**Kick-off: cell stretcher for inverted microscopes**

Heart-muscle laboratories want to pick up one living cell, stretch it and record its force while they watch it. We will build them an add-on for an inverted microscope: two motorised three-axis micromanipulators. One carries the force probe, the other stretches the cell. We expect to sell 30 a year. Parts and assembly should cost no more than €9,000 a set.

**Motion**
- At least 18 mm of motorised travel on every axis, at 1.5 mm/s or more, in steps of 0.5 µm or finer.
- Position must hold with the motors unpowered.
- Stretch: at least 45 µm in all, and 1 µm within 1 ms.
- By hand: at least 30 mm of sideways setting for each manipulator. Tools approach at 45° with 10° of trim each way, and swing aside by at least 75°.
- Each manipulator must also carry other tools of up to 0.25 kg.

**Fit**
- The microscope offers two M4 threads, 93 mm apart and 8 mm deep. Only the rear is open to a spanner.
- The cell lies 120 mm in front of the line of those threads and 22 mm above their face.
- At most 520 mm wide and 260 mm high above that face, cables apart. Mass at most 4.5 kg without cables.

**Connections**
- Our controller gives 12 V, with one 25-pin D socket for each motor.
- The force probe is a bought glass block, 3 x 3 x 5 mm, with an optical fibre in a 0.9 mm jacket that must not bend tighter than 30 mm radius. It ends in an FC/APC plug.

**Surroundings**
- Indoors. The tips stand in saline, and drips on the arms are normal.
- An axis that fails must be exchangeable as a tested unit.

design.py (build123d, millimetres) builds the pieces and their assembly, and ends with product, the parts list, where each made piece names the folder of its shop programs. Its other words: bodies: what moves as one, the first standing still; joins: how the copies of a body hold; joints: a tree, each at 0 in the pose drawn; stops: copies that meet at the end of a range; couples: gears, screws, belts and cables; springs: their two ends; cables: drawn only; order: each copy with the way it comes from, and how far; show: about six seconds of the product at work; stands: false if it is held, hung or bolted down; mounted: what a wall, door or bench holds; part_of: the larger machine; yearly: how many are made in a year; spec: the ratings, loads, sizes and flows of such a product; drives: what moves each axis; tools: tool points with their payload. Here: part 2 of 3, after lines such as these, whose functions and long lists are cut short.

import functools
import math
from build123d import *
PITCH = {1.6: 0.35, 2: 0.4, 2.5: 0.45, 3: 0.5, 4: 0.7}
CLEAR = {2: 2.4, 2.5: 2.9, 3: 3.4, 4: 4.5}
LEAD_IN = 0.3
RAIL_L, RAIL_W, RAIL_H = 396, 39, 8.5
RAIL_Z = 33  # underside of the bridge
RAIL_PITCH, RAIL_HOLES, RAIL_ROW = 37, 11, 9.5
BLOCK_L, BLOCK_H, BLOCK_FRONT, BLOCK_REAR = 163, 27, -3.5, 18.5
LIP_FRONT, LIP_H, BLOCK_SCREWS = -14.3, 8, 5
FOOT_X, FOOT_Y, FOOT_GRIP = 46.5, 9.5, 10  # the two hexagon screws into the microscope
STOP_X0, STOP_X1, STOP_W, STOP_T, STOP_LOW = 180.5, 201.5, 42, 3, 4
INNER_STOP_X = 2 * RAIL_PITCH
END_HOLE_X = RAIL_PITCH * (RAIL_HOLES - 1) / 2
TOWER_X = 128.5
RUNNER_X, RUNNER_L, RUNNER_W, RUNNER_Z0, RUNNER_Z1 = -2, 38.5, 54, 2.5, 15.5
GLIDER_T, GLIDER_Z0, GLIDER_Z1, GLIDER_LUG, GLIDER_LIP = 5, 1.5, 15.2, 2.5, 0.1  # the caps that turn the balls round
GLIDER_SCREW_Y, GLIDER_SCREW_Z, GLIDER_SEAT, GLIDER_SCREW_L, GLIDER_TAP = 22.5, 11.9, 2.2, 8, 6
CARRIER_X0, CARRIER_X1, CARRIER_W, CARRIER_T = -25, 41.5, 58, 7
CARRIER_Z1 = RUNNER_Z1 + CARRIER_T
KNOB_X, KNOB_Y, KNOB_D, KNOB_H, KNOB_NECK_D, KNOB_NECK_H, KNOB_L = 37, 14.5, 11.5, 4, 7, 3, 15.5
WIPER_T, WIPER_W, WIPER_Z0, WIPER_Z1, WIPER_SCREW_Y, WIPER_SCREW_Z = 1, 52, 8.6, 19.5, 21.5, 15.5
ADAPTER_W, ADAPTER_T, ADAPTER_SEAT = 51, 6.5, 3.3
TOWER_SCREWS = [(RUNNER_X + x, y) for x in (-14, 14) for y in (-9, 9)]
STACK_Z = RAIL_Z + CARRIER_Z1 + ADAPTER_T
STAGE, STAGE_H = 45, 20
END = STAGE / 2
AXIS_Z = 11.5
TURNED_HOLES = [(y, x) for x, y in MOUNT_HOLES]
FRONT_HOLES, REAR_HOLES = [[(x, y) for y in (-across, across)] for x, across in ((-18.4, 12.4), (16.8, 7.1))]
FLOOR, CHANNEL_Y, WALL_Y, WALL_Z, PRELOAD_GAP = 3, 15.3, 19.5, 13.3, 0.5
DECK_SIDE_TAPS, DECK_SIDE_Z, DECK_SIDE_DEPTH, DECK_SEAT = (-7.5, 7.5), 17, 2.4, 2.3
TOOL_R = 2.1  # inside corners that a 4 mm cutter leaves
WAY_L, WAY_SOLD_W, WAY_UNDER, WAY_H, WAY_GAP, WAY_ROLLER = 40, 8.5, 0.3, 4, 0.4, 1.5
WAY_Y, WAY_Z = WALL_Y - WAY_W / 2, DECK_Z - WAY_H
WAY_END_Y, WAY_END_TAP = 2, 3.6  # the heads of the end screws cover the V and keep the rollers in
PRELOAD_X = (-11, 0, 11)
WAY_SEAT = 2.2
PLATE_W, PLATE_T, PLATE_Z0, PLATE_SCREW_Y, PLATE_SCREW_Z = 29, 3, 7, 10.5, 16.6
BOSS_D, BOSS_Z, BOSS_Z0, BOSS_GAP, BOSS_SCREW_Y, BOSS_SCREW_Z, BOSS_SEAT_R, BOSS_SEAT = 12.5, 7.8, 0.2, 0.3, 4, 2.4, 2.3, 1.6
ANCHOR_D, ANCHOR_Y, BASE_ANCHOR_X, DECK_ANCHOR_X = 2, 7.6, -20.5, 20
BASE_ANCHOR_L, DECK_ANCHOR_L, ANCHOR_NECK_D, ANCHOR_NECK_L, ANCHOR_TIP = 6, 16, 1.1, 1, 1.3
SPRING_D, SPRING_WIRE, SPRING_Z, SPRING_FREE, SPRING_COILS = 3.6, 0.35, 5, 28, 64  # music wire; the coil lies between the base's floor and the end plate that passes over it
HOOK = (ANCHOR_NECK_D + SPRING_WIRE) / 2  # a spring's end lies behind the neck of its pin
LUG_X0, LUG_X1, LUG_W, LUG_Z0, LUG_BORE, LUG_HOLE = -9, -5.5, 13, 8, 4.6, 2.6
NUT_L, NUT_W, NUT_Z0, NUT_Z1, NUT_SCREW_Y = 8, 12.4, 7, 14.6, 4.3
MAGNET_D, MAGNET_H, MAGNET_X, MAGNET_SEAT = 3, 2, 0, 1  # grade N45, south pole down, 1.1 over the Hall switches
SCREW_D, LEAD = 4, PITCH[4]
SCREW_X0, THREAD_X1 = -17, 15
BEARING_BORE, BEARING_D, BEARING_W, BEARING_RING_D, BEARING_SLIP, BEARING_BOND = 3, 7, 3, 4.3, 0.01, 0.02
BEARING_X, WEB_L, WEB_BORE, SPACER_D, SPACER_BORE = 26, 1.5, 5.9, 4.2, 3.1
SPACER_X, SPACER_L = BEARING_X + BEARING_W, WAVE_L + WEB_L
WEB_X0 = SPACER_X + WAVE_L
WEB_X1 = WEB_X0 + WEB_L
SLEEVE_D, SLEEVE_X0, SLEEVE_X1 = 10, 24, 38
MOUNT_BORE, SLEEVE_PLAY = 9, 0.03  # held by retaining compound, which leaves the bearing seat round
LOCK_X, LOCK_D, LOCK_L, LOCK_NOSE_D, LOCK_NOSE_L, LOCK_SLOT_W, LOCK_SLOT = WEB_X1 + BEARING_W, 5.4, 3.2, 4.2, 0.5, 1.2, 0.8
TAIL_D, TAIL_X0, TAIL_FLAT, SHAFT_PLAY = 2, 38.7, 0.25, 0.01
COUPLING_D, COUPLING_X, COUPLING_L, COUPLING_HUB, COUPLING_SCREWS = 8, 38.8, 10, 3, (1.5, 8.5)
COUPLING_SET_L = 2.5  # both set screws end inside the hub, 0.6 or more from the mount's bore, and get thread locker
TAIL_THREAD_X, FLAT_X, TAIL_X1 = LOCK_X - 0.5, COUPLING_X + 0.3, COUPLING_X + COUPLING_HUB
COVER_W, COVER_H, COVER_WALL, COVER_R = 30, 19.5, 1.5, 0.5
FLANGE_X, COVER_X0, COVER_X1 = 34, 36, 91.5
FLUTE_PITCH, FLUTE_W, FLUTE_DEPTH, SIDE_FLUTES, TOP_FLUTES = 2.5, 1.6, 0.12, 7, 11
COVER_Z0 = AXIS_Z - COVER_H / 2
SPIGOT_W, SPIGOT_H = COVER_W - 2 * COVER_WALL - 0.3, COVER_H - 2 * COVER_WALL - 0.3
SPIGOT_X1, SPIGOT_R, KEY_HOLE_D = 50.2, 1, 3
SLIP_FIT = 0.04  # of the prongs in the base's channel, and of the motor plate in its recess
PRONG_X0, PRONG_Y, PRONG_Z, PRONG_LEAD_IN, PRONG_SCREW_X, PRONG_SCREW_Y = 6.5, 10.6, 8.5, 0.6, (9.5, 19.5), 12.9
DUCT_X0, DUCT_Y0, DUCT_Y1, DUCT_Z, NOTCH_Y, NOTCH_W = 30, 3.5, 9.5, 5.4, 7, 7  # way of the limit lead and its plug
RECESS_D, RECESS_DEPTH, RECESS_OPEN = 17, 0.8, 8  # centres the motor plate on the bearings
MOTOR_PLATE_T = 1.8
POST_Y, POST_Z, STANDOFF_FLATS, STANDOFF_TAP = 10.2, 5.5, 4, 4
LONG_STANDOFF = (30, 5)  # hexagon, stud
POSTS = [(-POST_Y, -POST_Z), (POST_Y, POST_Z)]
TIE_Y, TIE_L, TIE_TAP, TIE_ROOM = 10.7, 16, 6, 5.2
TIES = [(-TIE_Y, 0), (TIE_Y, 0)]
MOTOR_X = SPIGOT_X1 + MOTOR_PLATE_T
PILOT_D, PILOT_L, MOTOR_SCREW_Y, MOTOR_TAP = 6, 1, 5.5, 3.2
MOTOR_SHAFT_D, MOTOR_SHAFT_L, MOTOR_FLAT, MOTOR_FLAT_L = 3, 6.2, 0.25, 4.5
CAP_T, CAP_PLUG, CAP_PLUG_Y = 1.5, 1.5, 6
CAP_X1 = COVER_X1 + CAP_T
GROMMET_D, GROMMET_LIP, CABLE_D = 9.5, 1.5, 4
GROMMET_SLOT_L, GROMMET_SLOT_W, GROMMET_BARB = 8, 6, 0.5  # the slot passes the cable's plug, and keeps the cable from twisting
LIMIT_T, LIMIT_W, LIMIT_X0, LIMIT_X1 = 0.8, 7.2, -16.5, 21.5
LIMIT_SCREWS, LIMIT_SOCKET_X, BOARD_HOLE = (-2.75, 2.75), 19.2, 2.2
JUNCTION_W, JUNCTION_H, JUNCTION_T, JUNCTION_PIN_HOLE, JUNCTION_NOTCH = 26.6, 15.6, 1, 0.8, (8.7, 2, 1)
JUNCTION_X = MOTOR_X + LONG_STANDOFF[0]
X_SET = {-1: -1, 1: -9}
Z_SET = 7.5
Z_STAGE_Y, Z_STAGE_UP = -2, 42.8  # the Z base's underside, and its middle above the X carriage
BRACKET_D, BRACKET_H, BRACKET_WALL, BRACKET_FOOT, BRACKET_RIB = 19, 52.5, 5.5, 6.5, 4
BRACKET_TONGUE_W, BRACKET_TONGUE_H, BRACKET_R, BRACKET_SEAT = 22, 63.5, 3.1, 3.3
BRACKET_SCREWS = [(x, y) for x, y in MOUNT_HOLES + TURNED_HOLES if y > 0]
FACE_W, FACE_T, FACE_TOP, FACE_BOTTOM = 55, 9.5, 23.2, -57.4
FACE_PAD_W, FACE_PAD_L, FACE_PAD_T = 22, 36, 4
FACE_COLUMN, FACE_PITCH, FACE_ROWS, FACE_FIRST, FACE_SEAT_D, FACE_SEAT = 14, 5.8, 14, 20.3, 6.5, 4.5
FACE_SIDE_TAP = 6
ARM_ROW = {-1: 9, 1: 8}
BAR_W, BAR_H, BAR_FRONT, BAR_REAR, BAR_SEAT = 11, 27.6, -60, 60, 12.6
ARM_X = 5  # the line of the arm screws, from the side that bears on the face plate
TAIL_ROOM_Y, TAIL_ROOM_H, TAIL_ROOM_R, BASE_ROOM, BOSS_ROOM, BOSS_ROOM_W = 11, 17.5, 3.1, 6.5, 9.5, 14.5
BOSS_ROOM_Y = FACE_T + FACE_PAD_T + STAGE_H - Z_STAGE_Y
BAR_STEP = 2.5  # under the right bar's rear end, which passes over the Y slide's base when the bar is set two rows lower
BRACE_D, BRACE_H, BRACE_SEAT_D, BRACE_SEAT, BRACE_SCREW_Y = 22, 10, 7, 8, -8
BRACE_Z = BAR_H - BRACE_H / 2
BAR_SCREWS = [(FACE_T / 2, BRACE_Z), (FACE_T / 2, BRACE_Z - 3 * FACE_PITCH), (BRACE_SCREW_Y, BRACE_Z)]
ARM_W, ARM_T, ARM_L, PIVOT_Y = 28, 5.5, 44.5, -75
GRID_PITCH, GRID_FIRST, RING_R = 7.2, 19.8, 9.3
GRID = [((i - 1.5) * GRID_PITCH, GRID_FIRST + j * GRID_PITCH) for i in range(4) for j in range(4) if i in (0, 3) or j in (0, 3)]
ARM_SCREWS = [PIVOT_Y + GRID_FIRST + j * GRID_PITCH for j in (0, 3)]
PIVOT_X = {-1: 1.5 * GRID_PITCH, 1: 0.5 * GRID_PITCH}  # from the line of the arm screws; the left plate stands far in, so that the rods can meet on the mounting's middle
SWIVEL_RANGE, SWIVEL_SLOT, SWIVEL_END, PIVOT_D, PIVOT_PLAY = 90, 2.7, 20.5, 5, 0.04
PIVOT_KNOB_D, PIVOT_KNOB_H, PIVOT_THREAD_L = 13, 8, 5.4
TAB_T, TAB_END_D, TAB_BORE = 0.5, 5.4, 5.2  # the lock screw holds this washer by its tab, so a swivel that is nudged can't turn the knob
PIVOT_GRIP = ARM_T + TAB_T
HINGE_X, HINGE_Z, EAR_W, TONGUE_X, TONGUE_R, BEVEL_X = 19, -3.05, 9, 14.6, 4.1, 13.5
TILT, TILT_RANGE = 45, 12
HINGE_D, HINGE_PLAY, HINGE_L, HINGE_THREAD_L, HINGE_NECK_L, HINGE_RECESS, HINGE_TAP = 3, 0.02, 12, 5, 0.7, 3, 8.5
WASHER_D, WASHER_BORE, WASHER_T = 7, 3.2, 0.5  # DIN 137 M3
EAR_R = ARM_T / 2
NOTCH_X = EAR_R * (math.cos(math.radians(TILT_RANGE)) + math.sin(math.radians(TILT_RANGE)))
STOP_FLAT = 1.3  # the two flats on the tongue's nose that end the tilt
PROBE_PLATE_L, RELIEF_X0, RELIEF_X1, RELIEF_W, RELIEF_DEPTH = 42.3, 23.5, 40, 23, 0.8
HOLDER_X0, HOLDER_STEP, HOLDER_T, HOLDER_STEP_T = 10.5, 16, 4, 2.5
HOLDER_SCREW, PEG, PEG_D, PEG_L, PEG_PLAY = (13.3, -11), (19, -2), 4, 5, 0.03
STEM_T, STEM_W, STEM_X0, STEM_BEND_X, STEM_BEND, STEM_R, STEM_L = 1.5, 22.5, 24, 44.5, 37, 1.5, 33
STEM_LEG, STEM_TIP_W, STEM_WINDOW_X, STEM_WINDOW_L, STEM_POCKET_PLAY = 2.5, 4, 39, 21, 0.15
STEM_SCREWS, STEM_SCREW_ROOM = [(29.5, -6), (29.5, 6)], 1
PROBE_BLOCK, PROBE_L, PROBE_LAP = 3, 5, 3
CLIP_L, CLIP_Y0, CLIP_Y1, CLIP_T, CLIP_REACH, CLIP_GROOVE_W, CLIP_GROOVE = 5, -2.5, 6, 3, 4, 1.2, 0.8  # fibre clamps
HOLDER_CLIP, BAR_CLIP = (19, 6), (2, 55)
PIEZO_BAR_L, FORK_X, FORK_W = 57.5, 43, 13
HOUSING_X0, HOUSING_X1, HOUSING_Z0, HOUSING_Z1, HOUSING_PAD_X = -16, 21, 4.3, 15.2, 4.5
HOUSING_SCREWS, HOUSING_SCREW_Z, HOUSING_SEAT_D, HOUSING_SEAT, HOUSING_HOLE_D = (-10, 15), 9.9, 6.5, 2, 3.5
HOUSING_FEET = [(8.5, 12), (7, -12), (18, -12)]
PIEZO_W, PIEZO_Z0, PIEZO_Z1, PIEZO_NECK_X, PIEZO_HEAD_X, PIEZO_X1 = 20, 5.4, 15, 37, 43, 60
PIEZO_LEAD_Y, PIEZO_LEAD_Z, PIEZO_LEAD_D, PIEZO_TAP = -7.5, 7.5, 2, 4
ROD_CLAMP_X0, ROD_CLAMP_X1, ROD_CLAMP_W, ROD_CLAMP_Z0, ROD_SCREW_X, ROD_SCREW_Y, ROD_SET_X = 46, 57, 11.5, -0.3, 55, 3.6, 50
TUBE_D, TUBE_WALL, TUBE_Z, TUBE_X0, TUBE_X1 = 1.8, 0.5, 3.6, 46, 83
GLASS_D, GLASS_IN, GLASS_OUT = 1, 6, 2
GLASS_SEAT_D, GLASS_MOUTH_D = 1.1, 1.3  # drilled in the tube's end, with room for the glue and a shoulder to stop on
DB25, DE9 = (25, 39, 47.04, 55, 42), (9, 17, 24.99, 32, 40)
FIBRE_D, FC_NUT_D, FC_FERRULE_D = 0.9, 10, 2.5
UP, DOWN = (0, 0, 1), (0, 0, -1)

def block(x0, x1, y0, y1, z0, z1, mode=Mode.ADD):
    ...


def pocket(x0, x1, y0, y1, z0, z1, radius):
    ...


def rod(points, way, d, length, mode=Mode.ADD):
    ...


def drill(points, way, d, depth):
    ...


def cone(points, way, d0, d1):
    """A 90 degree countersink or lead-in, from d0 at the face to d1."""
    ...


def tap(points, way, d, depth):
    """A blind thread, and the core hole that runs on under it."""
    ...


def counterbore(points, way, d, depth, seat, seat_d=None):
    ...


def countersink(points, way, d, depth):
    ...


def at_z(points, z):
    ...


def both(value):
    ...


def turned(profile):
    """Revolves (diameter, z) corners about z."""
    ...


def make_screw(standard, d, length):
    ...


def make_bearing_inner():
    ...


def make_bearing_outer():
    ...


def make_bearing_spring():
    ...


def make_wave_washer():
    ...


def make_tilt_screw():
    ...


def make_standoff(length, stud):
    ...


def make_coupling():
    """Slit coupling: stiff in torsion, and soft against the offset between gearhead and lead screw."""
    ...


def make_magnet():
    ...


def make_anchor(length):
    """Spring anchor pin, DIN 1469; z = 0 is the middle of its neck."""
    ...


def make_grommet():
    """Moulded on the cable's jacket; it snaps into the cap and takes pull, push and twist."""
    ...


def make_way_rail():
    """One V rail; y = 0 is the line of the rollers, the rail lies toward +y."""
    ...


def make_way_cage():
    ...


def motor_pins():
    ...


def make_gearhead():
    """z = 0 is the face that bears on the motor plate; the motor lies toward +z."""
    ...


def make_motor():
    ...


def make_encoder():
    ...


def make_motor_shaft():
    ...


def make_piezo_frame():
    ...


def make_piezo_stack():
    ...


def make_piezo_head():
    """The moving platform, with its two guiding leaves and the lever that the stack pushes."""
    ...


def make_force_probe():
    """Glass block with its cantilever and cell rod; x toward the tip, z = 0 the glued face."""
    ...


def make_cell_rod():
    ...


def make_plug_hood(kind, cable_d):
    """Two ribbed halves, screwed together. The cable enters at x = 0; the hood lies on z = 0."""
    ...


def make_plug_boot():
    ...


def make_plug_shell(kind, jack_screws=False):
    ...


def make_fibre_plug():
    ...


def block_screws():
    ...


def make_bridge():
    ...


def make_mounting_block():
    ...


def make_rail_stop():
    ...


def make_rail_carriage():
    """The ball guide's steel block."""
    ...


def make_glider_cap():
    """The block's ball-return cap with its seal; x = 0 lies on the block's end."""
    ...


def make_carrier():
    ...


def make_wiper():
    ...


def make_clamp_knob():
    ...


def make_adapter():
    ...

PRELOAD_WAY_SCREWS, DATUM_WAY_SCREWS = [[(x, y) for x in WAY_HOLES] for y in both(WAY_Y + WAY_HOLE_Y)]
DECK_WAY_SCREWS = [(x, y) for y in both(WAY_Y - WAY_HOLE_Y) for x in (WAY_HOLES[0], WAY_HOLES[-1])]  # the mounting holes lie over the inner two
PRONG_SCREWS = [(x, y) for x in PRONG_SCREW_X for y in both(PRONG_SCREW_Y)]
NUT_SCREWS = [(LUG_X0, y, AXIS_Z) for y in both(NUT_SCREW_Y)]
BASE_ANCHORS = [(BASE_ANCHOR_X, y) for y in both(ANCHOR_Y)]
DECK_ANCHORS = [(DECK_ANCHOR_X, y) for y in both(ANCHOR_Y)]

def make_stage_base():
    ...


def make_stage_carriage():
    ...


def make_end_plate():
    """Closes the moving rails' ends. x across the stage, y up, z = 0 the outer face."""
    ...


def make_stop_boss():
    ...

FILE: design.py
def make_motor_mount():
    half = CHANNEL_Y - SLIP_FIT / 2
    with BuildPart() as mount:
        block(FLANGE_X, COVER_X0, *both(half), COVER_Z0, COVER_Z0 + COVER_H)
        block(END, FLANGE_X, *both(half), COVER_Z0, FLOOR)
        block(PRONG_X0, FLANGE_X, *both(half), FLOOR, PRONG_Z)
        chamfer(mount.edges().filter_by(Axis.Z).group_by(Axis.X)[0], PRONG_LEAD_IN)
        pocket(0, FLANGE_X, *both(PRONG_Y), FLOOR, PRONG_Z, TOOL_R)
        with BuildSketch(Plane.YZ.offset(COVER_X0)):
            with Locations((0, AXIS_Z)):
                RectangleRounded(SPIGOT_W, SPIGOT_H, SPIGOT_R)
        extrude(amount=SPIGOT_X1 - COVER_X0)
        pocket(DUCT_X0, SPIGOT_X1, *both(DUCT_Y0), COVER_Z0, DUCT_Z, TOOL_R)
        block(COVER_X0, SPIGOT_X1, -DUCT_Y0, DUCT_Y1, FLOOR, DUCT_Z, Mode.SUBTRACT)
        with BuildSketch(Plane.YZ.offset(SPIGOT_X1)):
            with Locations((0, AXIS_Z)):
                Circle(RECESS_D / 2)
                Rectangle(RECESS_OPEN, COVER_H)
        extrude(amount=-RECESS_DEPTH, mode=Mode.SUBTRACT)
        drill([(FLANGE_X, 0, AXIS_Z)], (1, 0, 0), MOUNT_BORE, SPIGOT_X1 - FLANGE_X)
        drill([(COUPLING_X + x, 0, AXIS_Z) for x in COUPLING_SCREWS], UP, KEY_HOLE_D, SPIGOT_H / 2)
        drill(at_z(PRONG_SCREWS, FLOOR), UP, 2, PRONG_Z - FLOOR)
        tap([(SPIGOT_X1, y, AXIS_Z + z) for y, z in POSTS], (-1, 0, 0), 2, STANDOFF_TAP)
        tap([(SPIGOT_X1, y, AXIS_Z + z) for y, z in TIES], (-1, 0, 0), 2, TIE_TAP)
    return mount.part


def sleeve_profile():
    """From the rear end: the outside, the rear bearing's seat with the web, and from the front end the front bearing's seat."""
    spigot, rear, front = MOUNT_BORE - SLEEVE_PLAY, BEARING_D + BEARING_BOND, BEARING_D + BEARING_SLIP
    return ([(spigot - 2 * LEAD_IN, SLEEVE_X1), (spigot, SLEEVE_X1 - LEAD_IN), (spigot, FLANGE_X), (SLEEVE_D, FLANGE_X), (SLEEVE_D, SLEEVE_X0)],
            [(rear + 2 * LEAD_IN, SLEEVE_X1), (rear, SLEEVE_X1 - LEAD_IN), (rear, WEB_X1), (WEB_BORE, WEB_X1)],
            [(front + 2 * LEAD_IN, SLEEVE_X0), (front, SLEEVE_X0 + LEAD_IN), (front, WEB_X0), (WEB_BORE, WEB_X0)])


def make_bearing_sleeve():
    outside, rear_seat, front_seat = sleeve_profile()
    with BuildPart() as sleeve:
        turned([*outside, *front_seat, *reversed(rear_seat)])
    return sleeve.part


def make_bearing_spacer():
    with BuildPart() as spacer:
        rod([(0, 0, 0)], UP, SPACER_D, SPACER_L)
        drill([(0, 0, 0)], UP, SPACER_BORE, SPACER_L)
    return spacer.part


def lead_screw_profile():
    journal, tail = BEARING_BORE - BEARING_SLIP, TAIL_D - SHAFT_PLAY
    return [(SCREW_D - 2 * LEAD_IN, SCREW_X0), (SCREW_D, SCREW_X0 + LEAD_IN), (SCREW_D, BEARING_X), (journal, BEARING_X), (journal, TAIL_X0 - (journal - tail) / 2),
            (tail, TAIL_X0), (tail, TAIL_X1 - 0.2), (tail - 0.4, TAIL_X1)]


def make_lead_screw():
    with BuildPart() as screw:
        turned([(0, SCREW_X0), *lead_screw_profile(), (0, TAIL_X1)])
        block(*both(TAIL_D), TAIL_D / 2 - TAIL_FLAT, TAIL_D, FLAT_X, TAIL_X1, Mode.SUBTRACT)
    return screw.part


def make_lock_nut():
    with BuildPart() as nut:
        turned([(3, 0), (LOCK_NOSE_D, 0), (LOCK_NOSE_D, LOCK_NOSE_L), (LOCK_D, LOCK_NOSE_L), (LOCK_D, LOCK_L), (3, LOCK_L)])
        block(*both(LOCK_D), *both(LOCK_SLOT_W / 2), LOCK_L - LOCK_SLOT, LOCK_L, Mode.SUBTRACT)
    return nut.part


def make_drive_nut():
    with BuildPart() as nut:
        block(LUG_X1, LUG_X1 + NUT_L, *both(NUT_W / 2), NUT_Z0, NUT_Z1)
        drill([(LUG_X1, 0, AXIS_Z)], (1, 0, 0), SCREW_D, NUT_L)
        drill([(LUG_X1, y, z) for _, y, z in NUT_SCREWS], (1, 0, 0), 2, NUT_L)
        drill([(MAGNET_X, 0, NUT_Z0)], UP, MAGNET_D + 0.05, MAGNET_SEAT)
    return nut.part


def make_motor_plate():
    """z = 0 bears on the mount; the pilot below it enters the mount's recess."""
    with BuildPart() as plate:
        with BuildSketch() as outline:
            RectangleRounded(SPIGOT_W, SPIGOT_H, SPIGOT_R)
            with Locations((NOTCH_Y, -SPIGOT_H / 2)):
                RectangleRounded(NOTCH_W, 2 * (DUCT_Z - AXIS_Z + SPIGOT_H / 2) + 1, TOOL_R, mode=Mode.SUBTRACT)
            with Locations(*[(y, 0) for y in both(SPIGOT_W / 2)]):
                SlotCenterToCenter(SPIGOT_W - 2 * TIE_Y, TIE_ROOM, mode=Mode.SUBTRACT)
        extrude(amount=MOTOR_PLATE_T)
        with BuildSketch():
            add(outline.sketch)
            Circle((RECESS_D - SLIP_FIT) / 2, mode=Mode.INTERSECT)
        extrude(amount=RECESS_DEPTH, dir=DOWN)
        drill([(0, 0, -RECESS_DEPTH)], UP, PILOT_D, RECESS_DEPTH + MOTOR_PLATE_T)
        countersink([(y, 0, -RECESS_DEPTH) for y in both(MOTOR_SCREW_Y)], UP, 2, RECESS_DEPTH + MOTOR_PLATE_T)
        drill(at_z(POSTS, 0), UP, CLEAR[2], MOTOR_PLATE_T)
    return plate.part


def cover_outline():
    """The extruded section, with its fine flutes on all four faces."""
    corners = []
    for turn, (long, high, flutes) in enumerate([(COVER_W, COVER_H, TOP_FLUTES), (COVER_H, COVER_W, SIDE_FLUTES)] * 2):
        face = [(-long / 2 + COVER_R, -high / 2)]
        for k in range(flutes):
            middle = (k - (flutes - 1) / 2) * FLUTE_PITCH
            face += [(middle - FLUTE_W / 2, -high / 2), (middle, FLUTE_DEPTH - high / 2), (middle + FLUTE_W / 2, -high / 2)]
        face.append((long / 2 - COVER_R, -high / 2))
        for _ in range(turn):
            face = [(-y, x) for x, y in face]
        corners += face
    return corners


def make_motor_cover():
    with BuildPart() as cover:
        with BuildSketch():
            Polygon(*cover_outline(), align=None)
            Rectangle(COVER_W - 2 * COVER_WALL, COVER_H - 2 * COVER_WALL, mode=Mode.SUBTRACT)
        extrude(amount=COVER_X1 - COVER_X0)
    return cover.part


def make_cover_cap():
    with BuildPart() as cap:
        with BuildSketch():
            RectangleRounded(COVER_W, COVER_H, COVER_R)
            SlotOverall(GROMMET_SLOT_L, GROMMET_SLOT_W, mode=Mode.SUBTRACT)
        extrude(amount=CAP_T)
        with BuildSketch():
            RectangleRounded(SPIGOT_W, SPIGOT_H, SPIGOT_R)
            Rectangle(2 * CAP_PLUG_Y, COVER_H, mode=Mode.SUBTRACT)
        extrude(amount=-CAP_PLUG)
        countersink(at_z(TIES, CAP_T), DOWN, 2, CAP_T + CAP_PLUG)
    return cap.part


def spring_length(setting):
    return DECK_ANCHOR_X + setting - BASE_ANCHOR_X + 2 * HOOK


def make_return_spring(setting):
    with BuildPart() as spring:
        rod([(0, 0, 0)], UP, SPRING_D, spring_length(setting))
        drill([(0, 0, 0)], UP, SPRING_D - 2 * SPRING_WIRE, spring_length(setting))
    return spring.part


def limit_outline():
    return [(LIMIT_X0, -LIMIT_W / 2), (LIMIT_X1, -LIMIT_W / 2), (LIMIT_X1, LIMIT_W / 2), (LIMIT_X0, LIMIT_W / 2)]


def make_limit_board():
    with BuildPart() as board:
        with BuildSketch():
            Polygon(*limit_outline(), align=None)
        extrude(amount=LIMIT_T)
        drill([(x, 0, 0) for x in LIMIT_SCREWS], UP, BOARD_HOLE, LIMIT_T)
    return board.part


def junction_outline():
    """The tie screws and the limit lead pass the two notched corners."""
    x, y, (notch_x, notch_y, bevel) = JUNCTION_W / 2, JUNCTION_H / 2, JUNCTION_NOTCH
    half = [(notch_x, -y), (notch_x, notch_y - bevel), (notch_x + bevel, notch_y), (x, notch_y), (x, y)]
    return half + [(-a, -b) for a, b in half]


def make_junction_board():
    with BuildPart() as board:
        with BuildSketch():
            Polygon(*junction_outline(), align=None)
        extrude(amount=JUNCTION_T)
        drill(at_z(POSTS, 0), UP, BOARD_HOLE, JUNCTION_T)
        drill(at_z(motor_pins(), 0), UP, JUNCTION_PIN_HOLE, JUNCTION_T)
    return board.part


# ================================================================ tower and arm
def make_upright_bracket():
    rear = Z_STAGE_Y + BRACKET_D
    with BuildPart() as bracket:
        block(*both(END), Z_STAGE_Y, rear, 0, BRACKET_H)
        block(*both(BRACKET_TONGUE_W / 2), Z_STAGE_Y, Z_STAGE_Y + BRACKET_WALL, BRACKET_H, BRACKET_TONGUE_H)
        with BuildSketch(Plane.XZ.offset(-rear)):
            with Locations((0, BRACKET_FOOT + BRACKET_H / 2)):
                RectangleRounded(STAGE - 2 * BRACKET_RIB, BRACKET_H, BRACKET_R)
        extrude(amount=BRACKET_D - BRACKET_WALL, mode=Mode.SUBTRACT)
        counterbore(at_z(BRACKET_SCREWS, BRACKET_FOOT), DOWN, 3, BRACKET_FOOT, BRACKET_SEAT)
        drill([(y, Z_STAGE_Y, Z_STAGE_UP + x) for x, y in FRONT_HOLES + REAR_HOLES], (0, 1, 0), 3, BRACKET_WALL)
    return bracket.part


def face_row(k):
    return FACE_FIRST - k * FACE_PITCH


def make_face_plate():
    front = FACE_PAD_T + FACE_T
    with BuildPart() as plate:
        block(*both(FACE_W / 2), FACE_BOTTOM, FACE_TOP, FACE_PAD_T, front)
        block(*both(FACE_PAD_W / 2), *both(FACE_PAD_L / 2), 0, FACE_PAD_T)
        counterbore(at_z(TURNED_HOLES, front), DOWN, 3, front, FACE_SEAT, FACE_SEAT_D)
        drill([(x, face_row(k), front) for x in both(FACE_COLUMN) for k in range(FACE_ROWS)], DOWN, 3, FACE_T)
        for side in both(1):
            tap([(side * FACE_W / 2, face_row(k), front - FACE_T / 2) for k in range(FACE_ROWS)], (-side, 0, 0), 3, FACE_SIDE_TAP + 1)
    return plate.part


def arm_bar(side, rear):
    """side: where the tower lies. x = 0 is the line of the arm screws."""
    block(side * (ARM_X - BAR_W), side * ARM_X, BAR_FRONT, rear, 0, BAR_H)
    drill([(side * ARM_X, y, z) for y, z in BAR_SCREWS], (-side, 0, 0), CLEAR[3], BAR_W)
    counterbore([(0, y, BAR_H) for y in ARM_SCREWS], DOWN, 3, BAR_H, BAR_SEAT)


def make_left_arm_bar():
    with BuildPart() as bar:
        arm_bar(-1, BAR_REAR)
        for y0, y1, depth in ((TAIL_ROOM_Y, BAR_REAR + BAR_H, BASE_ROOM), (BOSS_ROOM_Y - BOSS_ROOM_W / 2, BOSS_ROOM_Y + BOSS_ROOM_W / 2, BOSS_ROOM)):
            with BuildSketch(Plane.YZ.offset(-ARM_X)):
                with Locations(((y0 + y1) / 2, 0)):
                    RectangleRounded(y1 - y0, 2 * TAIL_ROOM_H, TAIL_ROOM_R)
            extrude(amount=depth, mode=Mode.SUBTRACT)
        tap(at_z([BAR_CLIP], BAR_H), DOWN, 2, 4.5)
    return bar.part


def make_right_arm_bar():
    with BuildPart() as bar:
        arm_bar(1, FACE_T)
        block(ARM_X - BAR_W, ARM_X, 0, FACE_T, 0, BAR_STEP, Mode.SUBTRACT)
    return bar.part


def make_arm_brace():
    with BuildPart() as brace:
        block(*both(FACE_W / 2), -BRACE_D, 0, *both(BRACE_H / 2))
        counterbore([(x, -BRACE_D, 0) for x in both(FACE_COLUMN)], (0, 1, 0), 3, BRACE_D, BRACE_SEAT, BRACE_SEAT_D)
        tap([(FACE_W / 2, BRACE_SCREW_Y, 0)], (-1, 0, 0), 3, 7)
    return brace.part


def make_arm_plate():
    with BuildPart() as plate:
        with BuildSketch():
            Circle(ARM_W / 2)
            with Locations((0, ARM_L / 2)):
                Rectangle(ARM_W, ARM_L)
        extrude(amount=-ARM_T)
        drill([(0, 0, 0)], DOWN, 4, ARM_T)
        drill([p.position for p in PolarLocations(RING_R, 4).locations], DOWN, 2.5, ARM_T)
        drill(at_z(GRID, 0), DOWN, 3, ARM_T)
        cone(at_z(GRID, -ARM_T), UP, 4, 3)
    return plate.part


def on_slope(along, above):
    """x and z on the swivel of a point of the tilt plate as set."""
    c, s = math.cos(math.radians(TILT)), math.sin(math.radians(TILT))
    return HINGE_X + along * c + above * s, HINGE_Z - along * s + above * c


def make_swivel(front):
    """front: the side of y on which the tilt plate's ear lies. The piezo's swivel (front = 1) is bevelled under the housing."""
    half, nose = ARM_W / 2, on_slope(EAR_R, EAR_R)
    under = (TONGUE_X, on_slope(0, -EAR_R)[1] + (on_slope(0, -EAR_R)[0] - TONGUE_X) * math.tan(math.radians(TILT)))
    crest = (EAR_R + STOP_FLAT * math.sin(math.radians(TILT_RANGE)), EAR_R - STOP_FLAT * math.cos(math.radians(TILT_RANGE)))
    with BuildPart() as swivel:
        with BuildSketch():
            Circle(half)
            with Locations((SWIVEL_END / 2, 0)):
                Rectangle(SWIVEL_END, ARM_W)
        extrude(amount=ARM_T)
        with BuildSketch(Plane.XZ.offset(front * half)) as tongue:
            Polygon((TONGUE_X, ARM_T), under, on_slope(EAR_R, -EAR_R), on_slope(crest[0], -crest[1]), on_slope(*crest), nose, (SWIVEL_END, 0), (SWIVEL_END, ARM_T), align=None)
            fillet(tongue.vertices().sort_by_distance((SWIVEL_END, 0))[0], TONGUE_R)
        extrude(amount=ARM_W - EAR_W, dir=(0, front, 0))
        if front > 0:
            with BuildSketch(Plane.XZ):
                Polygon(nose, (nose[0], ARM_T), (BEVEL_X, ARM_T), align=None)
            extrude(amount=half, both=True, mode=Mode.SUBTRACT)
        drill([(0, 0, 0)], UP, PIVOT_D, ARM_T)
        with BuildSketch():
            with BuildLine(mode=Mode.PRIVATE) as path:
                CenterArc((0, 0), RING_R, 0, front * SWIVEL_RANGE)
            SlotArc(path.line.edges()[0], SWIVEL_SLOT)
        extrude(amount=ARM_T, dir=UP, mode=Mode.SUBTRACT)
        hinge = [(HINGE_X, front * (half - EAR_W), HINGE_Z)]
        drill(hinge, (0, -front, 0), HINGE_D, HINGE_RECESS)
        tap(hinge, (0, -front, 0), 2.5, HINGE_TAP)
    return swivel.part


def make_probe_swivel():
    return make_swivel(-1)


def make_piezo_swivel():
    return make_swivel(1)


def swivel_knob_profile():
    c, relief_d, relief, shoulder = 0.5, 3, 1.2, PIVOT_GRIP - 0.2
    tip = -PIVOT_GRIP - PIVOT_THREAD_L
    return [(4 - 2 * c, tip), (4, tip + c), (4, -shoulder - relief), (relief_d, -shoulder - relief), (relief_d, -shoulder), (PIVOT_D - PIVOT_PLAY, -shoulder), (PIVOT_D - PIVOT_PLAY, 0),
            (PIVOT_KNOB_D, 0), (PIVOT_KNOB_D, PIVOT_KNOB_H - c), (PIVOT_KNOB_D - 2 * c, PIVOT_KNOB_H)]


def make_swivel_knob():
    with BuildPart() as knob:
        turned([(0, -PIVOT_GRIP - PIVOT_THREAD_L), *swivel_knob_profile(), (0, PIVOT_KNOB_H)])
    return knob.part


def make_swivel_washer():
    with BuildPart() as washer:
        with BuildSketch():
            Circle(PIVOT_KNOB_D / 2)
            SlotCenterPoint((0, -RING_R / 2), (0, -RING_R), TAB_END_D)
        extrude(amount=TAB_T)
        drill([(0, 0, 0)], UP, TAB_BORE, TAB_T)
        drill([(0, -RING_R, 0)], UP, CLEAR[2.5], TAB_T)
    return washer.part


def tilt_blank(length, front):
    """A tilt plate with its ear; the notch's floor lies on a flat of the tongue at each end of the range."""
    half = ARM_W / 2
    block(NOTCH_X, length, *both(half), *both(EAR_R))
    block(0, NOTCH_X, front * (half - EAR_W), front * half, *both(EAR_R))
    rod([(0, front * half, 0)], (0, -front, 0), ARM_T, EAR_W)
    drill([(0, front * half, 0)], (0, -front, 0), HINGE_D, EAR_W)


def make_probe_plate():
    with BuildPart() as plate:
        tilt_blank(PROBE_PLATE_L, -1)
        pocket(RELIEF_X0, RELIEF_X1, *both(RELIEF_W / 2), -EAR_R, RELIEF_DEPTH - EAR_R, BRACKET_R)
        drill(at_z([PEG], EAR_R), DOWN, PEG_D, ARM_T)
        drill(at_z([HOLDER_SCREW], EAR_R), DOWN, 2, ARM_T)
        drill(at_z(STEM_SCREWS, EAR_R), DOWN, CLEAR[2], STEM_SCREW_ROOM)
        drill([(PEG[0], -ARM_W / 2, 0)], (0, 1, 0), 3, ARM_W / 2 + PEG[1])
    return plate.part


def make_probe_holder():
    with BuildPart() as holder:
        block(HOLDER_STEP, PROBE_PLATE_L, *both(ARM_W / 2), 0, HOLDER_T)
        block(HOLDER_X0, HOLDER_STEP, *both(ARM_W / 2), 0, HOLDER_STEP_T)
        pocket(STEM_X0 - TOOL_R, STAGE + PROBE_PLATE_L, *both(STEM_W / 2 + STEM_POCKET_PLAY), HOLDER_T - STEM_T, HOLDER_T, TOOL_R)
        rod(at_z([PEG], 0), DOWN, PEG_D - PEG_PLAY, PEG_L)
        drill(at_z([HOLDER_SCREW], 0), UP, CLEAR[2], HOLDER_STEP_T)
        drill(at_z([*STEM_SCREWS, HOLDER_CLIP], 0), UP, 2, HOLDER_T)
    return holder.part

def make_fibre_clamp():
    """Its groove is 0.1 shallower than the fibre's jacket is thick."""
    with BuildPart() as clamp:
        block(*both(CLIP_L / 2), CLIP_Y0, CLIP_Y1, 0, CLIP_T)
        block(*both(CLIP_L / 2), CLIP_REACH - CLIP_GROOVE_W / 2, CLIP_REACH + CLIP_GROOVE_W / 2, 0, CLIP_GROOVE, Mode.SUBTRACT)
        drill([(0, 0, 0)], UP, CLEAR[2], CLIP_T)
    return clamp.part


def stem_flat():
    """Outline and window of the stem's bent leg, measured from the end of the bend."""
    inner = STEM_W / 2 - STEM_LEG
    slope = (STEM_W - STEM_TIP_W) / 2 / STEM_L
    return [(0, -STEM_W / 2), (STEM_L, -STEM_TIP_W / 2), (STEM_L, STEM_TIP_W / 2), (0, STEM_W / 2)], [(0, -inner), (STEM_WINDOW_L, slope * STEM_WINDOW_L - inner), (STEM_WINDOW_L, inner - slope * STEM_WINDOW_L), (0, inner)]


STEM_BEND_AXIS = Axis((STEM_BEND_X, 0, -STEM_R), (0, 1, 0))
STEM_LEG_PLACE = Pos(STEM_BEND_X, 0, -STEM_R) * Rot(0, STEM_BEND, 0) * Pos(0, 0, STEM_R)


def make_probe_stem():
    outline, window = stem_flat()
    with BuildPart() as stem:
        block(STEM_X0, STEM_BEND_X, *both(STEM_W / 2), 0, STEM_T)
        block(STEM_WINDOW_X, STEM_BEND_X, *both(STEM_W / 2 - STEM_LEG), 0, STEM_T, Mode.SUBTRACT)
        drill(at_z(STEM_SCREWS, 0), UP, CLEAR[2], STEM_T)
        revolve(stem.faces().group_by(Axis.X)[-1], STEM_BEND_AXIS, STEM_BEND)
        with BuildSketch(Plane(STEM_LEG_PLACE)):
            Polygon(*outline, align=None)
            Polygon(*window, align=None, mode=Mode.SUBTRACT)
        extrude(amount=STEM_T)
    return stem.part


def make_piezo_bar():
    with BuildPart() as bar:
        tilt_blank(PIEZO_BAR_L, 1)
        pocket(FORK_X, PIEZO_BAR_L + FORK_W, *both(FORK_W / 2), *both(EAR_R), BRACKET_R)
        drill(at_z(HOUSING_FEET, EAR_R), DOWN, CLEAR[2], ARM_T)
    return bar.part


def make_piezo_housing():
    half = ARM_W / 2
    with BuildPart() as housing:
        block(HOUSING_X0, HOUSING_X1, *both(half), HOUSING_Z0, HOUSING_Z1)
        block(HOUSING_PAD_X, HOUSING_X1, *both(half), EAR_R, HOUSING_Z0)
        block(HOUSING_X0, HOUSING_X1, -PIEZO_W / 2 - 0.2, PIEZO_W / 2, PIEZO_Z0, HOUSING_Z1, Mode.SUBTRACT)
        counterbore([(x, half, HOUSING_SCREW_Z) for x in HOUSING_SCREWS], (0, -1, 0), 3, half - PIEZO_W / 2, HOUSING_SEAT, HOUSING_SEAT_D)
        drill([(sum(HOUSING_SCREWS) / 2, half, HOUSING_SCREW_Z)], (0, -1, 0), HOUSING_HOLE_D, half - PIEZO_W / 2)
        tap(at_z(HOUSING_FEET, EAR_R), UP, 2, 5.2)
    return housing.part


def make_rod_clamp():
    with BuildPart() as clamp:
        block(ROD_CLAMP_X0, ROD_CLAMP_X1, *both(ROD_CLAMP_W / 2), ROD_CLAMP_Z0, PIEZO_Z0)
        drill([(ROD_CLAMP_X0, 0, TUBE_Z)], (1, 0, 0), TUBE_D + 0.05, ROD_CLAMP_X1 - ROD_CLAMP_X0)
        drill([(ROD_SCREW_X, y, PIEZO_Z0) for y in both(ROD_SCREW_Y)], DOWN, 2, PIEZO_Z0 - ROD_CLAMP_Z0)
        drill([(ROD_SET_X, 0, ROD_CLAMP_Z0)], UP, 2, PIEZO_Z0 - ROD_CLAMP_Z0)
    return clamp.part


def make_rod_tube():
    with BuildPart() as tube:
        rod([(0, 0, 0)], UP, TUBE_D, TUBE_X1 - TUBE_X0)
        drill([(0, 0, 0)], UP, TUBE_D - 2 * TUBE_WALL, TUBE_X1 - TUBE_X0)
        drill([(0, 0, TUBE_X1 - TUBE_X0)], DOWN, GLASS_SEAT_D, GLASS_IN)
        cone([(0, 0, TUBE_X1 - TUBE_X0)], DOWN, GLASS_MOUTH_D, GLASS_SEAT_D)
    return tube.part


# ================================================================ places
SIDES = (-1, 1)
HAND = {-1: "left", 1: "right"}
BRIDGE = Pos(0, 0, RAIL_Z)


def along_x(x, z=AXIS_Z):
    """On a stage: z along the travel, x across, y up."""
    return Plane((x, 0, z), x_dir=(0, 1, 0), z_dir=(1, 0, 0)).location


def heads(points, way):
    """Places of screws that are driven along way."""
    return [Plane(p, z_dir=-Vector(way)).location for p in points]


def each(frames, places):
    return [frame * place for frame in frames for place in places]


def outward(side):
    return Rot(0, 0, 90 - 90 * side)


def tower_x(side):
    return side * (TOWER_X + X_SET[side])


CARRIERS = [Pos(side * TOWER_X, 0, RAIL_Z) * outward(side) for side in SIDES]
GLIDERS = each(CARRIERS, [Pos(RUNNER_X, 0, 0) * outward(end) * Pos(RUNNER_L / 2, 0, 0) for end in SIDES])
BRACKETS = [Pos(tower_x(side), 0, STACK_Z + 2 * STAGE_H) for side in SIDES]
STAGES = [(f"{HAND[side]} {axis}", place, setting) for side, bracket in zip(SIDES, BRACKETS) for axis, place, setting in (
    ("y", Pos(side * TOWER_X, 0, STACK_Z) * Rot(0, 0, 90), 0),
    ("x", Pos(side * TOWER_X, 0, STACK_Z + STAGE_H) * outward(side), X_SET[side]),
    ("z", bracket * Plane((0, Z_STAGE_Y, Z_STAGE_UP), x_dir=UP, z_dir=(0, -1, 0)).location, Z_SET))]
BASES = [place for _, place, _ in STAGES]
DECKS = [place * Pos(setting, 0, 0) for _, place, setting in STAGES]
CAGES = [place * Pos(setting / 2, 0, 0) for _, place, setting in STAGES]
FACES = [deck * Pos(0, 0, STAGE_H) * Rot(0, 0, -90) for deck in DECKS[2::3]]
ARMS = [Pos(face.position + Vector(0, -FACE_PAD_T - FACE_T, face_row(ARM_ROW[side]) - BRACE_Z)) for side, face in zip(SIDES, FACES)]
BARS = [arm * Pos(-side * (FACE_W / 2 + ARM_X), 0, 0) for side, arm in zip(SIDES, ARMS)]
PIVOTS = [bar * Pos(PIVOT_X[side], PIVOT_Y, 0) for side, bar in zip(SIDES, BARS)]
SWIVELS = [pivot * outward(-side) for side, pivot in zip(SIDES, PIVOTS)]
PROBE, PIEZO = TILTS = [swivel * Pos(HINGE_X, 0, HINGE_Z) * Rot(0, TILT, 0) for swivel in SWIVELS]
EARS = [tilt * heads([(0, side * ARM_W / 2, 0)], (0, -side, 0))[0] for side, tilt in zip(SIDES, TILTS)]
STEM = PROBE * Pos(0, 0, EAR_R + HOLDER_T - STEM_T)
PROBE_HEAD = STEM * STEM_LEG_PLACE * Pos(STEM_L - PROBE_LAP, 0, STEM_T)
WAYS = [Pos(0, y, WAY_Z) * Rot(0, 0, turn) for y, turn in ((WAY_Y, 0), (-WAY_Y, 180))]
MOVING_WAYS = [way * Rot(0, 0, 180) for way in WAYS]
WAY_ENDS = [head for end in both(1) for head in heads([(end * WAY_L / 2, WAY_END_Y, WAY_H / 2)], (-end, 0, 0))]
CLIPS = [PROBE * Pos(*HOLDER_CLIP, EAR_R + HOLDER_T) * Rot(0, 0, 180), BARS[0] * Pos(*BAR_CLIP, BAR_H) * Rot(0, 0, 90)]
# All twelve return springs are one part; each name is that spring at the length its stage stands at
SPRING_KINDS = {"Return spring Y": (0, 3), "Return spring left X": (1,), "Return spring right X": (4,), "Return spring Z": (2, 5)}
MOTOR_PLUGS = [Pos(x, y, 0) * Rot(0, 0, turn) for x, y, turn in ((-420, -128, 0), (-368, -80, -10), (-415, -18, -15), (490, -110, 0), (495, -52, 0), (500, 6, 0))]
PIEZO_PLUG = Pos(178, 120, 0) * Rot(0, 0, 12)
FIBRE_PLUG = Plane((-415, -205, FC_NUT_D / 2), z_dir=(-1, 0, 0)).location


def springs_of(name):
    return [BASES[k] * Pos(0, y, 0) * along_x(x - HOOK, SPRING_Z) * make_return_spring(STAGES[k][2]) for k in SPRING_KINDS[name] for x, y in BASE_ANCHORS]


# name: standard, thread, length, finish, places
SCREWS = {
    "Foot screw": ("ISO4017", 4, 16, "steel", each([BRIDGE], heads([(x, FOOT_Y, FOOT_GRIP - BLOCK_H) for x in both(FOOT_X)], DOWN))),
    "Bridge screw": ("ISO7380", 4, 16, "steel", each([BRIDGE], heads(at_z(block_screws(), -LIP_H), UP))),
    "Stop screw": ("ISO4762", 4, 6, "blackened steel", each([BRIDGE], heads([(x, RAIL_ROW, RAIL_H) for x in (-END_HOLE_X, *both(INNER_STOP_X))], DOWN))),
    "Rail stop screw": ("ISO7380", 4, 10, "blackened steel", each([BRIDGE], heads([(END_HOLE_X, y, RAIL_H + STOP_T) for y in both(RAIL_ROW)], DOWN))),
    "Glider screw": ("ISO4762", 2, GLIDER_SCREW_L, "steel", each(GLIDERS, heads([(GLIDER_T - GLIDER_SEAT, y, GLIDER_SCREW_Z) for y in both(GLIDER_SCREW_Y)], (-1, 0, 0)))),
    "Wiper screw": ("ISO7045", 2.5, 6, "steel", each(CARRIERS, heads([(CARRIER_X1 + WIPER_T, y, WIPER_SCREW_Z) for y in both(WIPER_SCREW_Y)], (-1, 0, 0)))),
    "Tower screw": ("ISO4762", 3, 14, "steel", each(CARRIERS, heads(at_z(TOWER_SCREWS, CARRIER_Z1 + ADAPTER_T - ADAPTER_SEAT), DOWN))),
    "Front base screw": ("ISO4762", 3, 8, "blackened steel", each(BASES, heads(at_z(FRONT_HOLES, FLOOR), DOWN))),
    "Base screw": ("ISO10642", 3, 8, "steel", each(BASES, heads(at_z(REAR_HOLES, FLOOR), DOWN))),
    "Fixed rail screw": ("ISO4762", 2, 10, "steel", each(BASES, heads(at_z(PRELOAD_WAY_SCREWS + DATUM_WAY_SCREWS, WAY_SEAT), UP))),
    "Moving rail screw": ("ISO4762", 2, 8, "steel", each(DECKS, heads(at_z(DECK_WAY_SCREWS, STAGE_H - DECK_SEAT), DOWN))),
    "Fixed end screw": ("ISO7045", 1.6, 3, "blackened steel", each(each(BASES, WAYS), WAY_ENDS)),
    "Moving end screw": ("ISO7045", 1.6, 3, "blackened steel", each(each(DECKS, MOVING_WAYS), WAY_ENDS)),
    "Preload screw": ("ISO4026", 2, 3, "blackened steel", each(BASES, heads([(x, -END, AXIS_Z) for x in PRELOAD_X], (0, 1, 0)))),
    "Prong screw": ("ISO10642", 2, 8, "steel", each(BASES, heads(at_z(PRONG_SCREWS, 0), UP))),
    "Board screw": ("ISO7045", 2, 3, "stainless steel", each(BASES, heads([(x, 0, FLOOR + LIMIT_T) for x in LIMIT_SCREWS], DOWN))),
    "Boss screw": ("ISO7045", 2, 5, "steel", each(BASES, heads([(BOSS_SEAT - END - PLATE_T, y, BOSS_SCREW_Z) for y in both(BOSS_SCREW_Y)], (1, 0, 0)))),
    "End plate screw": ("ISO10642", 2, 6, "steel", each(DECKS, heads([(-END - PLATE_T, y, PLATE_SCREW_Z) for y in both(PLATE_SCREW_Y)], (1, 0, 0)))),
    "Nut screw": ("ISO4762", 2, 8, "steel", each(DECKS, heads(NUT_SCREWS, (1, 0, 0)))),
    "Coupling screw": ("ISO4026", 2, COUPLING_SET_L, "blackened steel", each(BASES, heads([(COUPLING_X + x, 0, AXIS_Z + flat + COUPLING_SET_L) for x, flat in zip(COUPLING_SCREWS, (TAIL_D / 2 - TAIL_FLAT, MOTOR_SHAFT_D / 2 - MOTOR_FLAT))], DOWN))),
    "Motor screw": ("ISO10642", 2, 5, "steel", each(BASES, heads([(SPIGOT_X1 - RECESS_DEPTH, y, AXIS_Z) for y in both(MOTOR_SCREW_Y)], (1, 0, 0)))),
    "Junction screw": ("ISO7045", 2, 4, "steel", each(BASES, heads([(JUNCTION_X + JUNCTION_T, y, AXIS_Z + z) for y, z in POSTS], (-1, 0, 0)))),
    "Tie screw": ("ISO10642", 2, TIE_L, "steel", each(BASES, heads([(CAP_X1, y, AXIS_Z + z) for y, z in TIES], (-1, 0, 0)))),
    "Bracket screw": ("ISO4762", 3, 8, "steel", each(BRACKETS, heads(at_z(BRACKET_SCREWS, BRACKET_FOOT - BRACKET_SEAT), DOWN))),
    "Face screw": ("ISO4762", 3, 14, "stainless steel", each(FACES, heads(at_z(TURNED_HOLES, FACE_PAD_T + FACE_T - FACE_SEAT), DOWN))),
    "Brace screw": ("ISO4762", 3, 20, "stainless steel", each(ARMS, heads([(x, BRACE_SEAT - BRACE_D, BRACE_Z) for x in both(FACE_COLUMN)], (0, 1, 0)))),
    "Bar screw": ("ISO4762", 3, 16, "stainless steel", [bar * head for side, bar in zip(SIDES, BARS) for head in heads([(side * (ARM_X - BAR_W), y, z) for y, z in BAR_SCREWS], (side, 0, 0))]),
    "Arm screw": ("ISO4762", 3, 20, "stainless steel", each(BARS, heads([(0, y, BAR_H - BAR_SEAT) for y in ARM_SCREWS], DOWN))),
    "Swivel lock screw": ("ISO7380", 2.5, 10, "stainless steel", each(PIVOTS, heads([(0, -RING_R, PIVOT_GRIP)], DOWN))),
    "Peg screw": ("ISO4026", 3, 10, "stainless steel", each([PROBE], heads([(PEG[0], PEG[1] - (PEG_D - PEG_PLAY) / 2 - 10, 0)], (0, 1, 0)))),
    "Holder screw": ("ISO4762", 2, 6, "stainless steel", each([PROBE], heads(at_z([HOLDER_SCREW], EAR_R + HOLDER_STEP_T), DOWN))),
    "Stem screw": ("ISO7045", 2, 4, "stainless steel", each([STEM], heads(at_z(STEM_SCREWS, STEM_T), DOWN))),
    "Fibre clamp screw": ("ISO7045", 2, 6, "stainless steel", each(CLIPS, [Pos(0, 0, CLIP_T)])),
    "Housing screw": ("ISO4762", 2, 10, "stainless steel", each([PIEZO], heads(at_z(HOUSING_FEET, -EAR_R), UP))),
    "Piezo screw": ("ISO7380", 3, 6, "stainless steel", each([PIEZO], heads([(x, ARM_W / 2 - HOUSING_SEAT, HOUSING_SCREW_Z) for x in HOUSING_SCREWS], (0, -1, 0)))),
    "Rod clamp screw": ("ISO7045", 2, 14, "stainless steel", each([PIEZO], heads([(ROD_SCREW_X, y, PIEZO_Z1) for y in both(ROD_SCREW_Y)], DOWN))),
    "Rod screw": ("ISO4026", 2, 3, "stainless steel", each([PIEZO], heads([(ROD_SET_X, 0, TUBE_Z - TUBE_D / 2 - 3)], UP))),
}


def copies(piece, places):
    return [place * piece for place in places]


def screws(name):
    return copies(make_screw(*SCREWS[name][:3]), SCREWS[name][4])


if __name__ == "__main__":
    way_rail = make_way_rail()
    assembly = Compound(children=[
        BRIDGE * make_bridge(),  # Bridge-1
        BRIDGE * make_mounting_block(),  # Mounting block-1
        BRIDGE * make_rail_stop(),  # Rail stop-1
        *copies(make_rail_carriage(), each(CARRIERS, [Pos(RUNNER_X, 0, 0)])),  # Rail carriage
        *copies(make_glider_cap(), GLIDERS),  # Glider cap
        *copies(make_carrier(), CARRIERS),  # Carrier
        *copies(make_wiper(), each(CARRIERS, [along_x(CARRIER_X1, 0)])),  # Wiper
        *copies(make_clamp_knob(), [Pos(side * (TOWER_X + KNOB_X), -KNOB_Y, RAIL_Z + RAIL_H + KNOB_L) for side in SIDES]),  # Clamp knob
        *copies(make_adapter(), each(CARRIERS, [Pos(0, 0, CARRIER_Z1)])),  # Adapter
        *copies(make_stage_base(), BASES),  # Stage base
        *copies(make_stage_carriage(), DECKS),  # Stage carriage
        *copies(way_rail, each(BASES, WAYS)),  # Fixed rail
        *copies(make_way_cage(), each(CAGES, WAYS)),  # Roller cage
        *copies(way_rail, each(DECKS, MOVING_WAYS)),  # Moving rail
        *copies(make_end_plate(), each(DECKS, [along_x(-END - PLATE_T, 0)])),  # End plate
        *copies(make_stop_boss(), each(BASES, [along_x(-END - PLATE_T, 0)])),  # Stop boss
        *copies(make_anchor(BASE_ANCHOR_L), each(BASES, heads(at_z(BASE_ANCHORS, SPRING_Z), DOWN))),  # Base anchor
        *copies(make_anchor(DECK_ANCHOR_L), each(DECKS, heads(at_z(DECK_ANCHORS, SPRING_Z), UP))),  # Carriage anchor
        *springs_of("Return spring Y"),  # Return spring Y
        *springs_of("Return spring left X"),  # Return spring left X
        *springs_of("Return spring right X"),  # Return spring right X
        *springs_of("Return spring Z"),  # Return spring Z
        *copies(make_limit_board(), each(BASES, [Pos(0, 0, FLOOR)])),  # Limit board
        *copies(make_drive_nut(), DECKS),  # Drive nut
        *copies(make_magnet(), each(DECKS, [Pos(MAGNET_X, 0, NUT_Z0 + MAGNET_SEAT - MAGNET_H)])),  # Limit magnet
        *copies(make_lead_screw(), each(BASES, [along_x(0)])),  # Lead screw
        *copies(make_bearing_inner(), each(BASES, [along_x(BEARING_X), along_x(WEB_X1)])),  # Bearing inner ring
        *copies(make_bearing_spacer(), each(BASES, [along_x(SPACER_X)])),  # Bearing spacer
        *copies(make_bearing_spring(), each(BASES, [along_x(SPACER_X)])),  # Bearing spring
        *copies(make_bearing_outer(), each(BASES, [along_x(BEARING_X), along_x(WEB_X1)])),  # Bearing outer ring
        *copies(make_lock_nut(), each(BASES, [along_x(LOCK_X)])),  # Lock nut
        *copies(make_bearing_sleeve(), each(BASES, [along_x(0)])),  # Bearing sleeve
        *copies(make_motor_mount(), BASES),  # Motor mount
        *copies(make_coupling(), each(BASES, [along_x(COUPLING_X)])),  # Coupling
        *copies(make_motor_plate(), each(BASES, [along_x(SPIGOT_X1)])),  # Motor plate
        *copies(make_gearhead(), each(BASES, [along_x(MOTOR_X)])),  # Gearhead
        *copies(make_motor(), each(BASES, [along_x(MOTOR_X)])),  # Motor
        *copies(make_encoder(), each(BASES, [along_x(MOTOR_X)])),  # Encoder
        *copies(make_motor_shaft(), each(BASES, [along_x(MOTOR_X)])),  # Motor shaft
        *copies(make_standoff(*LONG_STANDOFF), each(BASES, [along_x(x) * Pos(*p) for x, places in ((SPIGOT_X1, TIES), (MOTOR_X, POSTS)) for p in places])),  # Long standoff
        *copies(make_junction_board(), each(BASES, [along_x(JUNCTION_X)])),  # Junction board
        *copies(make_motor_cover(), each(BASES, [along_x(COVER_X0)])),  # Motor cover
        *copies(make_cover_cap(), each(BASES, [along_x(COVER_X1)])),  # Cover cap
        *copies(make_grommet(), each(BASES, [along_x(CAP_X1)])),  # Grommet
        *copies(make_upright_bracket(), BRACKETS),  # Upright bracket
        *copies(make_face_plate(), FACES),  # Face plate
        *copies(make_arm_brace(), [arm * Pos(0, 0, BRACE_Z) * Rot(0, 90 + 90 * side, 0) for side, arm in zip(SIDES, ARMS)]),  # Arm brace
        BARS[0] * make_left_arm_bar(),  # Left arm bar-1
        BARS[1] * make_right_arm_bar(),  # Right arm bar-1
        *copies(make_arm_plate(), PIVOTS),  # Arm plate
        *copies(make_swivel_washer(), each(PIVOTS, [Pos(0, 0, ARM_T)])),  # Swivel washer
        *copies(make_swivel_knob(), each(PIVOTS, [Pos(0, 0, PIVOT_GRIP)])),  # Swivel knob
        SWIVELS[0] * make_probe_swivel(),  # Probe swivel-1
        SWIVELS[1] * make_piezo_swivel(),  # Piezo swivel-1
        *copies(make_wave_washer(), EARS),  # Tilt washer
        *copies(make_tilt_screw(), each(EARS, [Pos(0, 0, WASHER_T)])),  # Tilt screw
        PROBE * make_probe_plate(),  # Probe plate-1
        PROBE * Pos(0, 0, EAR_R) * make_probe_holder(),  # Probe holder-1
        STEM * make_probe_stem(),  # Probe stem-1
        PROBE_HEAD * make_force_probe(),  # Force probe-1
        *copies(make_fibre_clamp(), CLIPS),  # Fibre clamp
        PIEZO * make_piezo_bar(),  # Piezo bar-1
        PIEZO * make_piezo_housing(),  # Piezo housing-1
        PIEZO * make_piezo_frame(),  # Piezo frame-1
        PIEZO * make_piezo_stack(),  # Piezo stack-1
        PIEZO * make_piezo_head(),  # Piezo head-1
        PIEZO * make_rod_clamp(),  # Rod clamp-1
        PIEZO * along_x(TUBE_X0, TUBE_Z) * make_rod_tube(),  # Rod tube-1
        PIEZO * along_x(TUBE_X1, TUBE_Z) * make_cell_rod(),  # Cell rod-1
        *copies(make_plug_hood(DB25, CABLE_D), MOTOR_PLUGS),  # Motor plug hood
        *copies(make_plug_shell(DB25), MOTOR_PLUGS),  # Motor plug
        PIEZO_PLUG * make_plug_hood(DE9, PIEZO_LEAD_D),  # Piezo plug hood-1
        PIEZO_PLUG * make_plug_shell(DE9, jack_screws=True),  # Piezo plug-1
        PIEZO_PLUG * make_plug_boot(),  # Piezo plug boot-1
        FIBRE_PLUG * make_fibre_plug(),  # Fibre plug-1
        *screws("Foot screw"),  # Foot screw
        *screws("Bridge screw"),  # Bridge screw
        *screws("Stop screw"),  # Stop screw
        *screws("Rail stop screw"),  # Rail stop screw
        *screws("Glider screw"),  # Glider screw
        *screws("Wiper screw"),  # Wiper screw
        *screws("Tower screw"),  # Tower screw
        *screws("Front base screw"),  # Front base screw
        *screws("Base screw"),  # Base screw
        *screws("Fixed rail screw"),  # Fixed rail screw
        *screws("Moving rail screw"),  # Moving rail screw
        *screws("Fixed end screw"),  # Fixed end screw
        *screws("Moving end screw"),  # Moving end screw
        *screws("Preload screw"),  # Preload screw
        *screws("Prong screw"),  # Prong screw
        *screws("Board screw"),  # Board screw
        *screws("Boss screw"),  # Boss screw
        *screws("End plate screw"),  # End plate screw
        *screws("Nut screw"),  # Nut screw
        *screws("Coupling screw"),  # Coupling screw
        *screws("Motor screw"),  # Motor screw
        *screws("Junction screw"),  # Junction screw
        *screws("Tie screw"),  # Tie screw
        *screws("Bracket screw"),  # Bracket screw
        *screws("Face screw"),  # Face screw
        *screws("Brace screw"),  # Brace screw
        *screws("Bar screw"),  # Bar screw
        *screws("Arm screw"),  # Arm screw
        *screws("Swivel lock screw"),  # Swivel lock screw
        *screws("Peg screw"),  # Peg screw
        *screws("Holder screw"),  # Holder screw
        *screws("Stem screw"),  # Stem screw
        *screws("Fibre clamp screw"),  # Fibre clamp screw
        *screws("Housing screw"),  # Housing screw
        *screws("Piezo screw"),  # Piezo screw
        *screws("Rod clamp screw"),  # Rod clamp screw
        *screws("Rod screw"),  # Rod screw
    ])


# ================================================================ product
AL = "aluminium 6061-T6"
BLACK, BRIGHT = "#1c1c1e anodised", "aluminium"
GEARMOTOR = "coreless DC servo motor 16 mm, 12 V 0.15 A, geared 70:1 to 146 rpm and 0.025 N m, with encoder of 2048 counts"
ROLLER_WAY = "crossed roller slide way size 1, 8.5 (0/-0.3) x 4 x 40, with roller cage"
BALL_GUIDE = "wide miniature profile rail ball guide 39 x 8.5 x 396, hardened and ground stainless steel 440C, rail tapped M4, with two preloaded carriages"
NANOPOSITIONER = "piezo flexure actuator 50 um, 150 V, closed loop with strain gauge"
THRUST, SPEED = 20, 1.7


def made(folder, material=AL, finish=BLACK, **more):
    return {"folder": folder, "material": material, "finish": finish, **more}


def bought(name, material, finish, grams, **more):
    return {"bought": name, "material": material, "finish": finish, "grams": grams, **more}


def tapped(d, starts, way, depth):
    return [{"male": False, "d": d, "pitch": PITCH[d], "from": list(p), "to": list(Vector(p) + Vector(way) * depth)} for p in starts]


def thread(male, d, pitch, start, end):
    return {"male": male, "d": d, "pitch": pitch, "from": list(start), "to": list(end)}


def bought_standoff(length, stud, grams):
    return bought(f"male-female hexagon standoff M2 x {length} + {stud}, {STANDOFF_FLATS} across flats, brass", "brass", "brass", grams,
                  threads=[thread(True, 2, PITCH[2], (0, 0, 0), (0, 0, -stud)), *tapped(2, [(0, 0, length)], DOWN, STANDOFF_TAP)])


def named(name, k, count=1):
    """The copies of a piece that belong to stage or side k."""
    return [f"{name}-{k * count + i + 1}" for i in range(count)]


def one(name, k):
    return f"{name}-{k + 1}"


def point(frame, *p):
    return list((frame * Pos(*p)).position)


def way(frame, *d):
    return [round(v, 6) for v in (frame * Pos(*d)).position - frame.position]


def stage_springs(k):
    name = next(n for n, stages in SPRING_KINDS.items() if k in stages)
    return named(name, SPRING_KINDS[name].index(k), 2)


def gather(k, counts):
    return [copy for name, count in counts.items() for copy in named(name, k, count)]
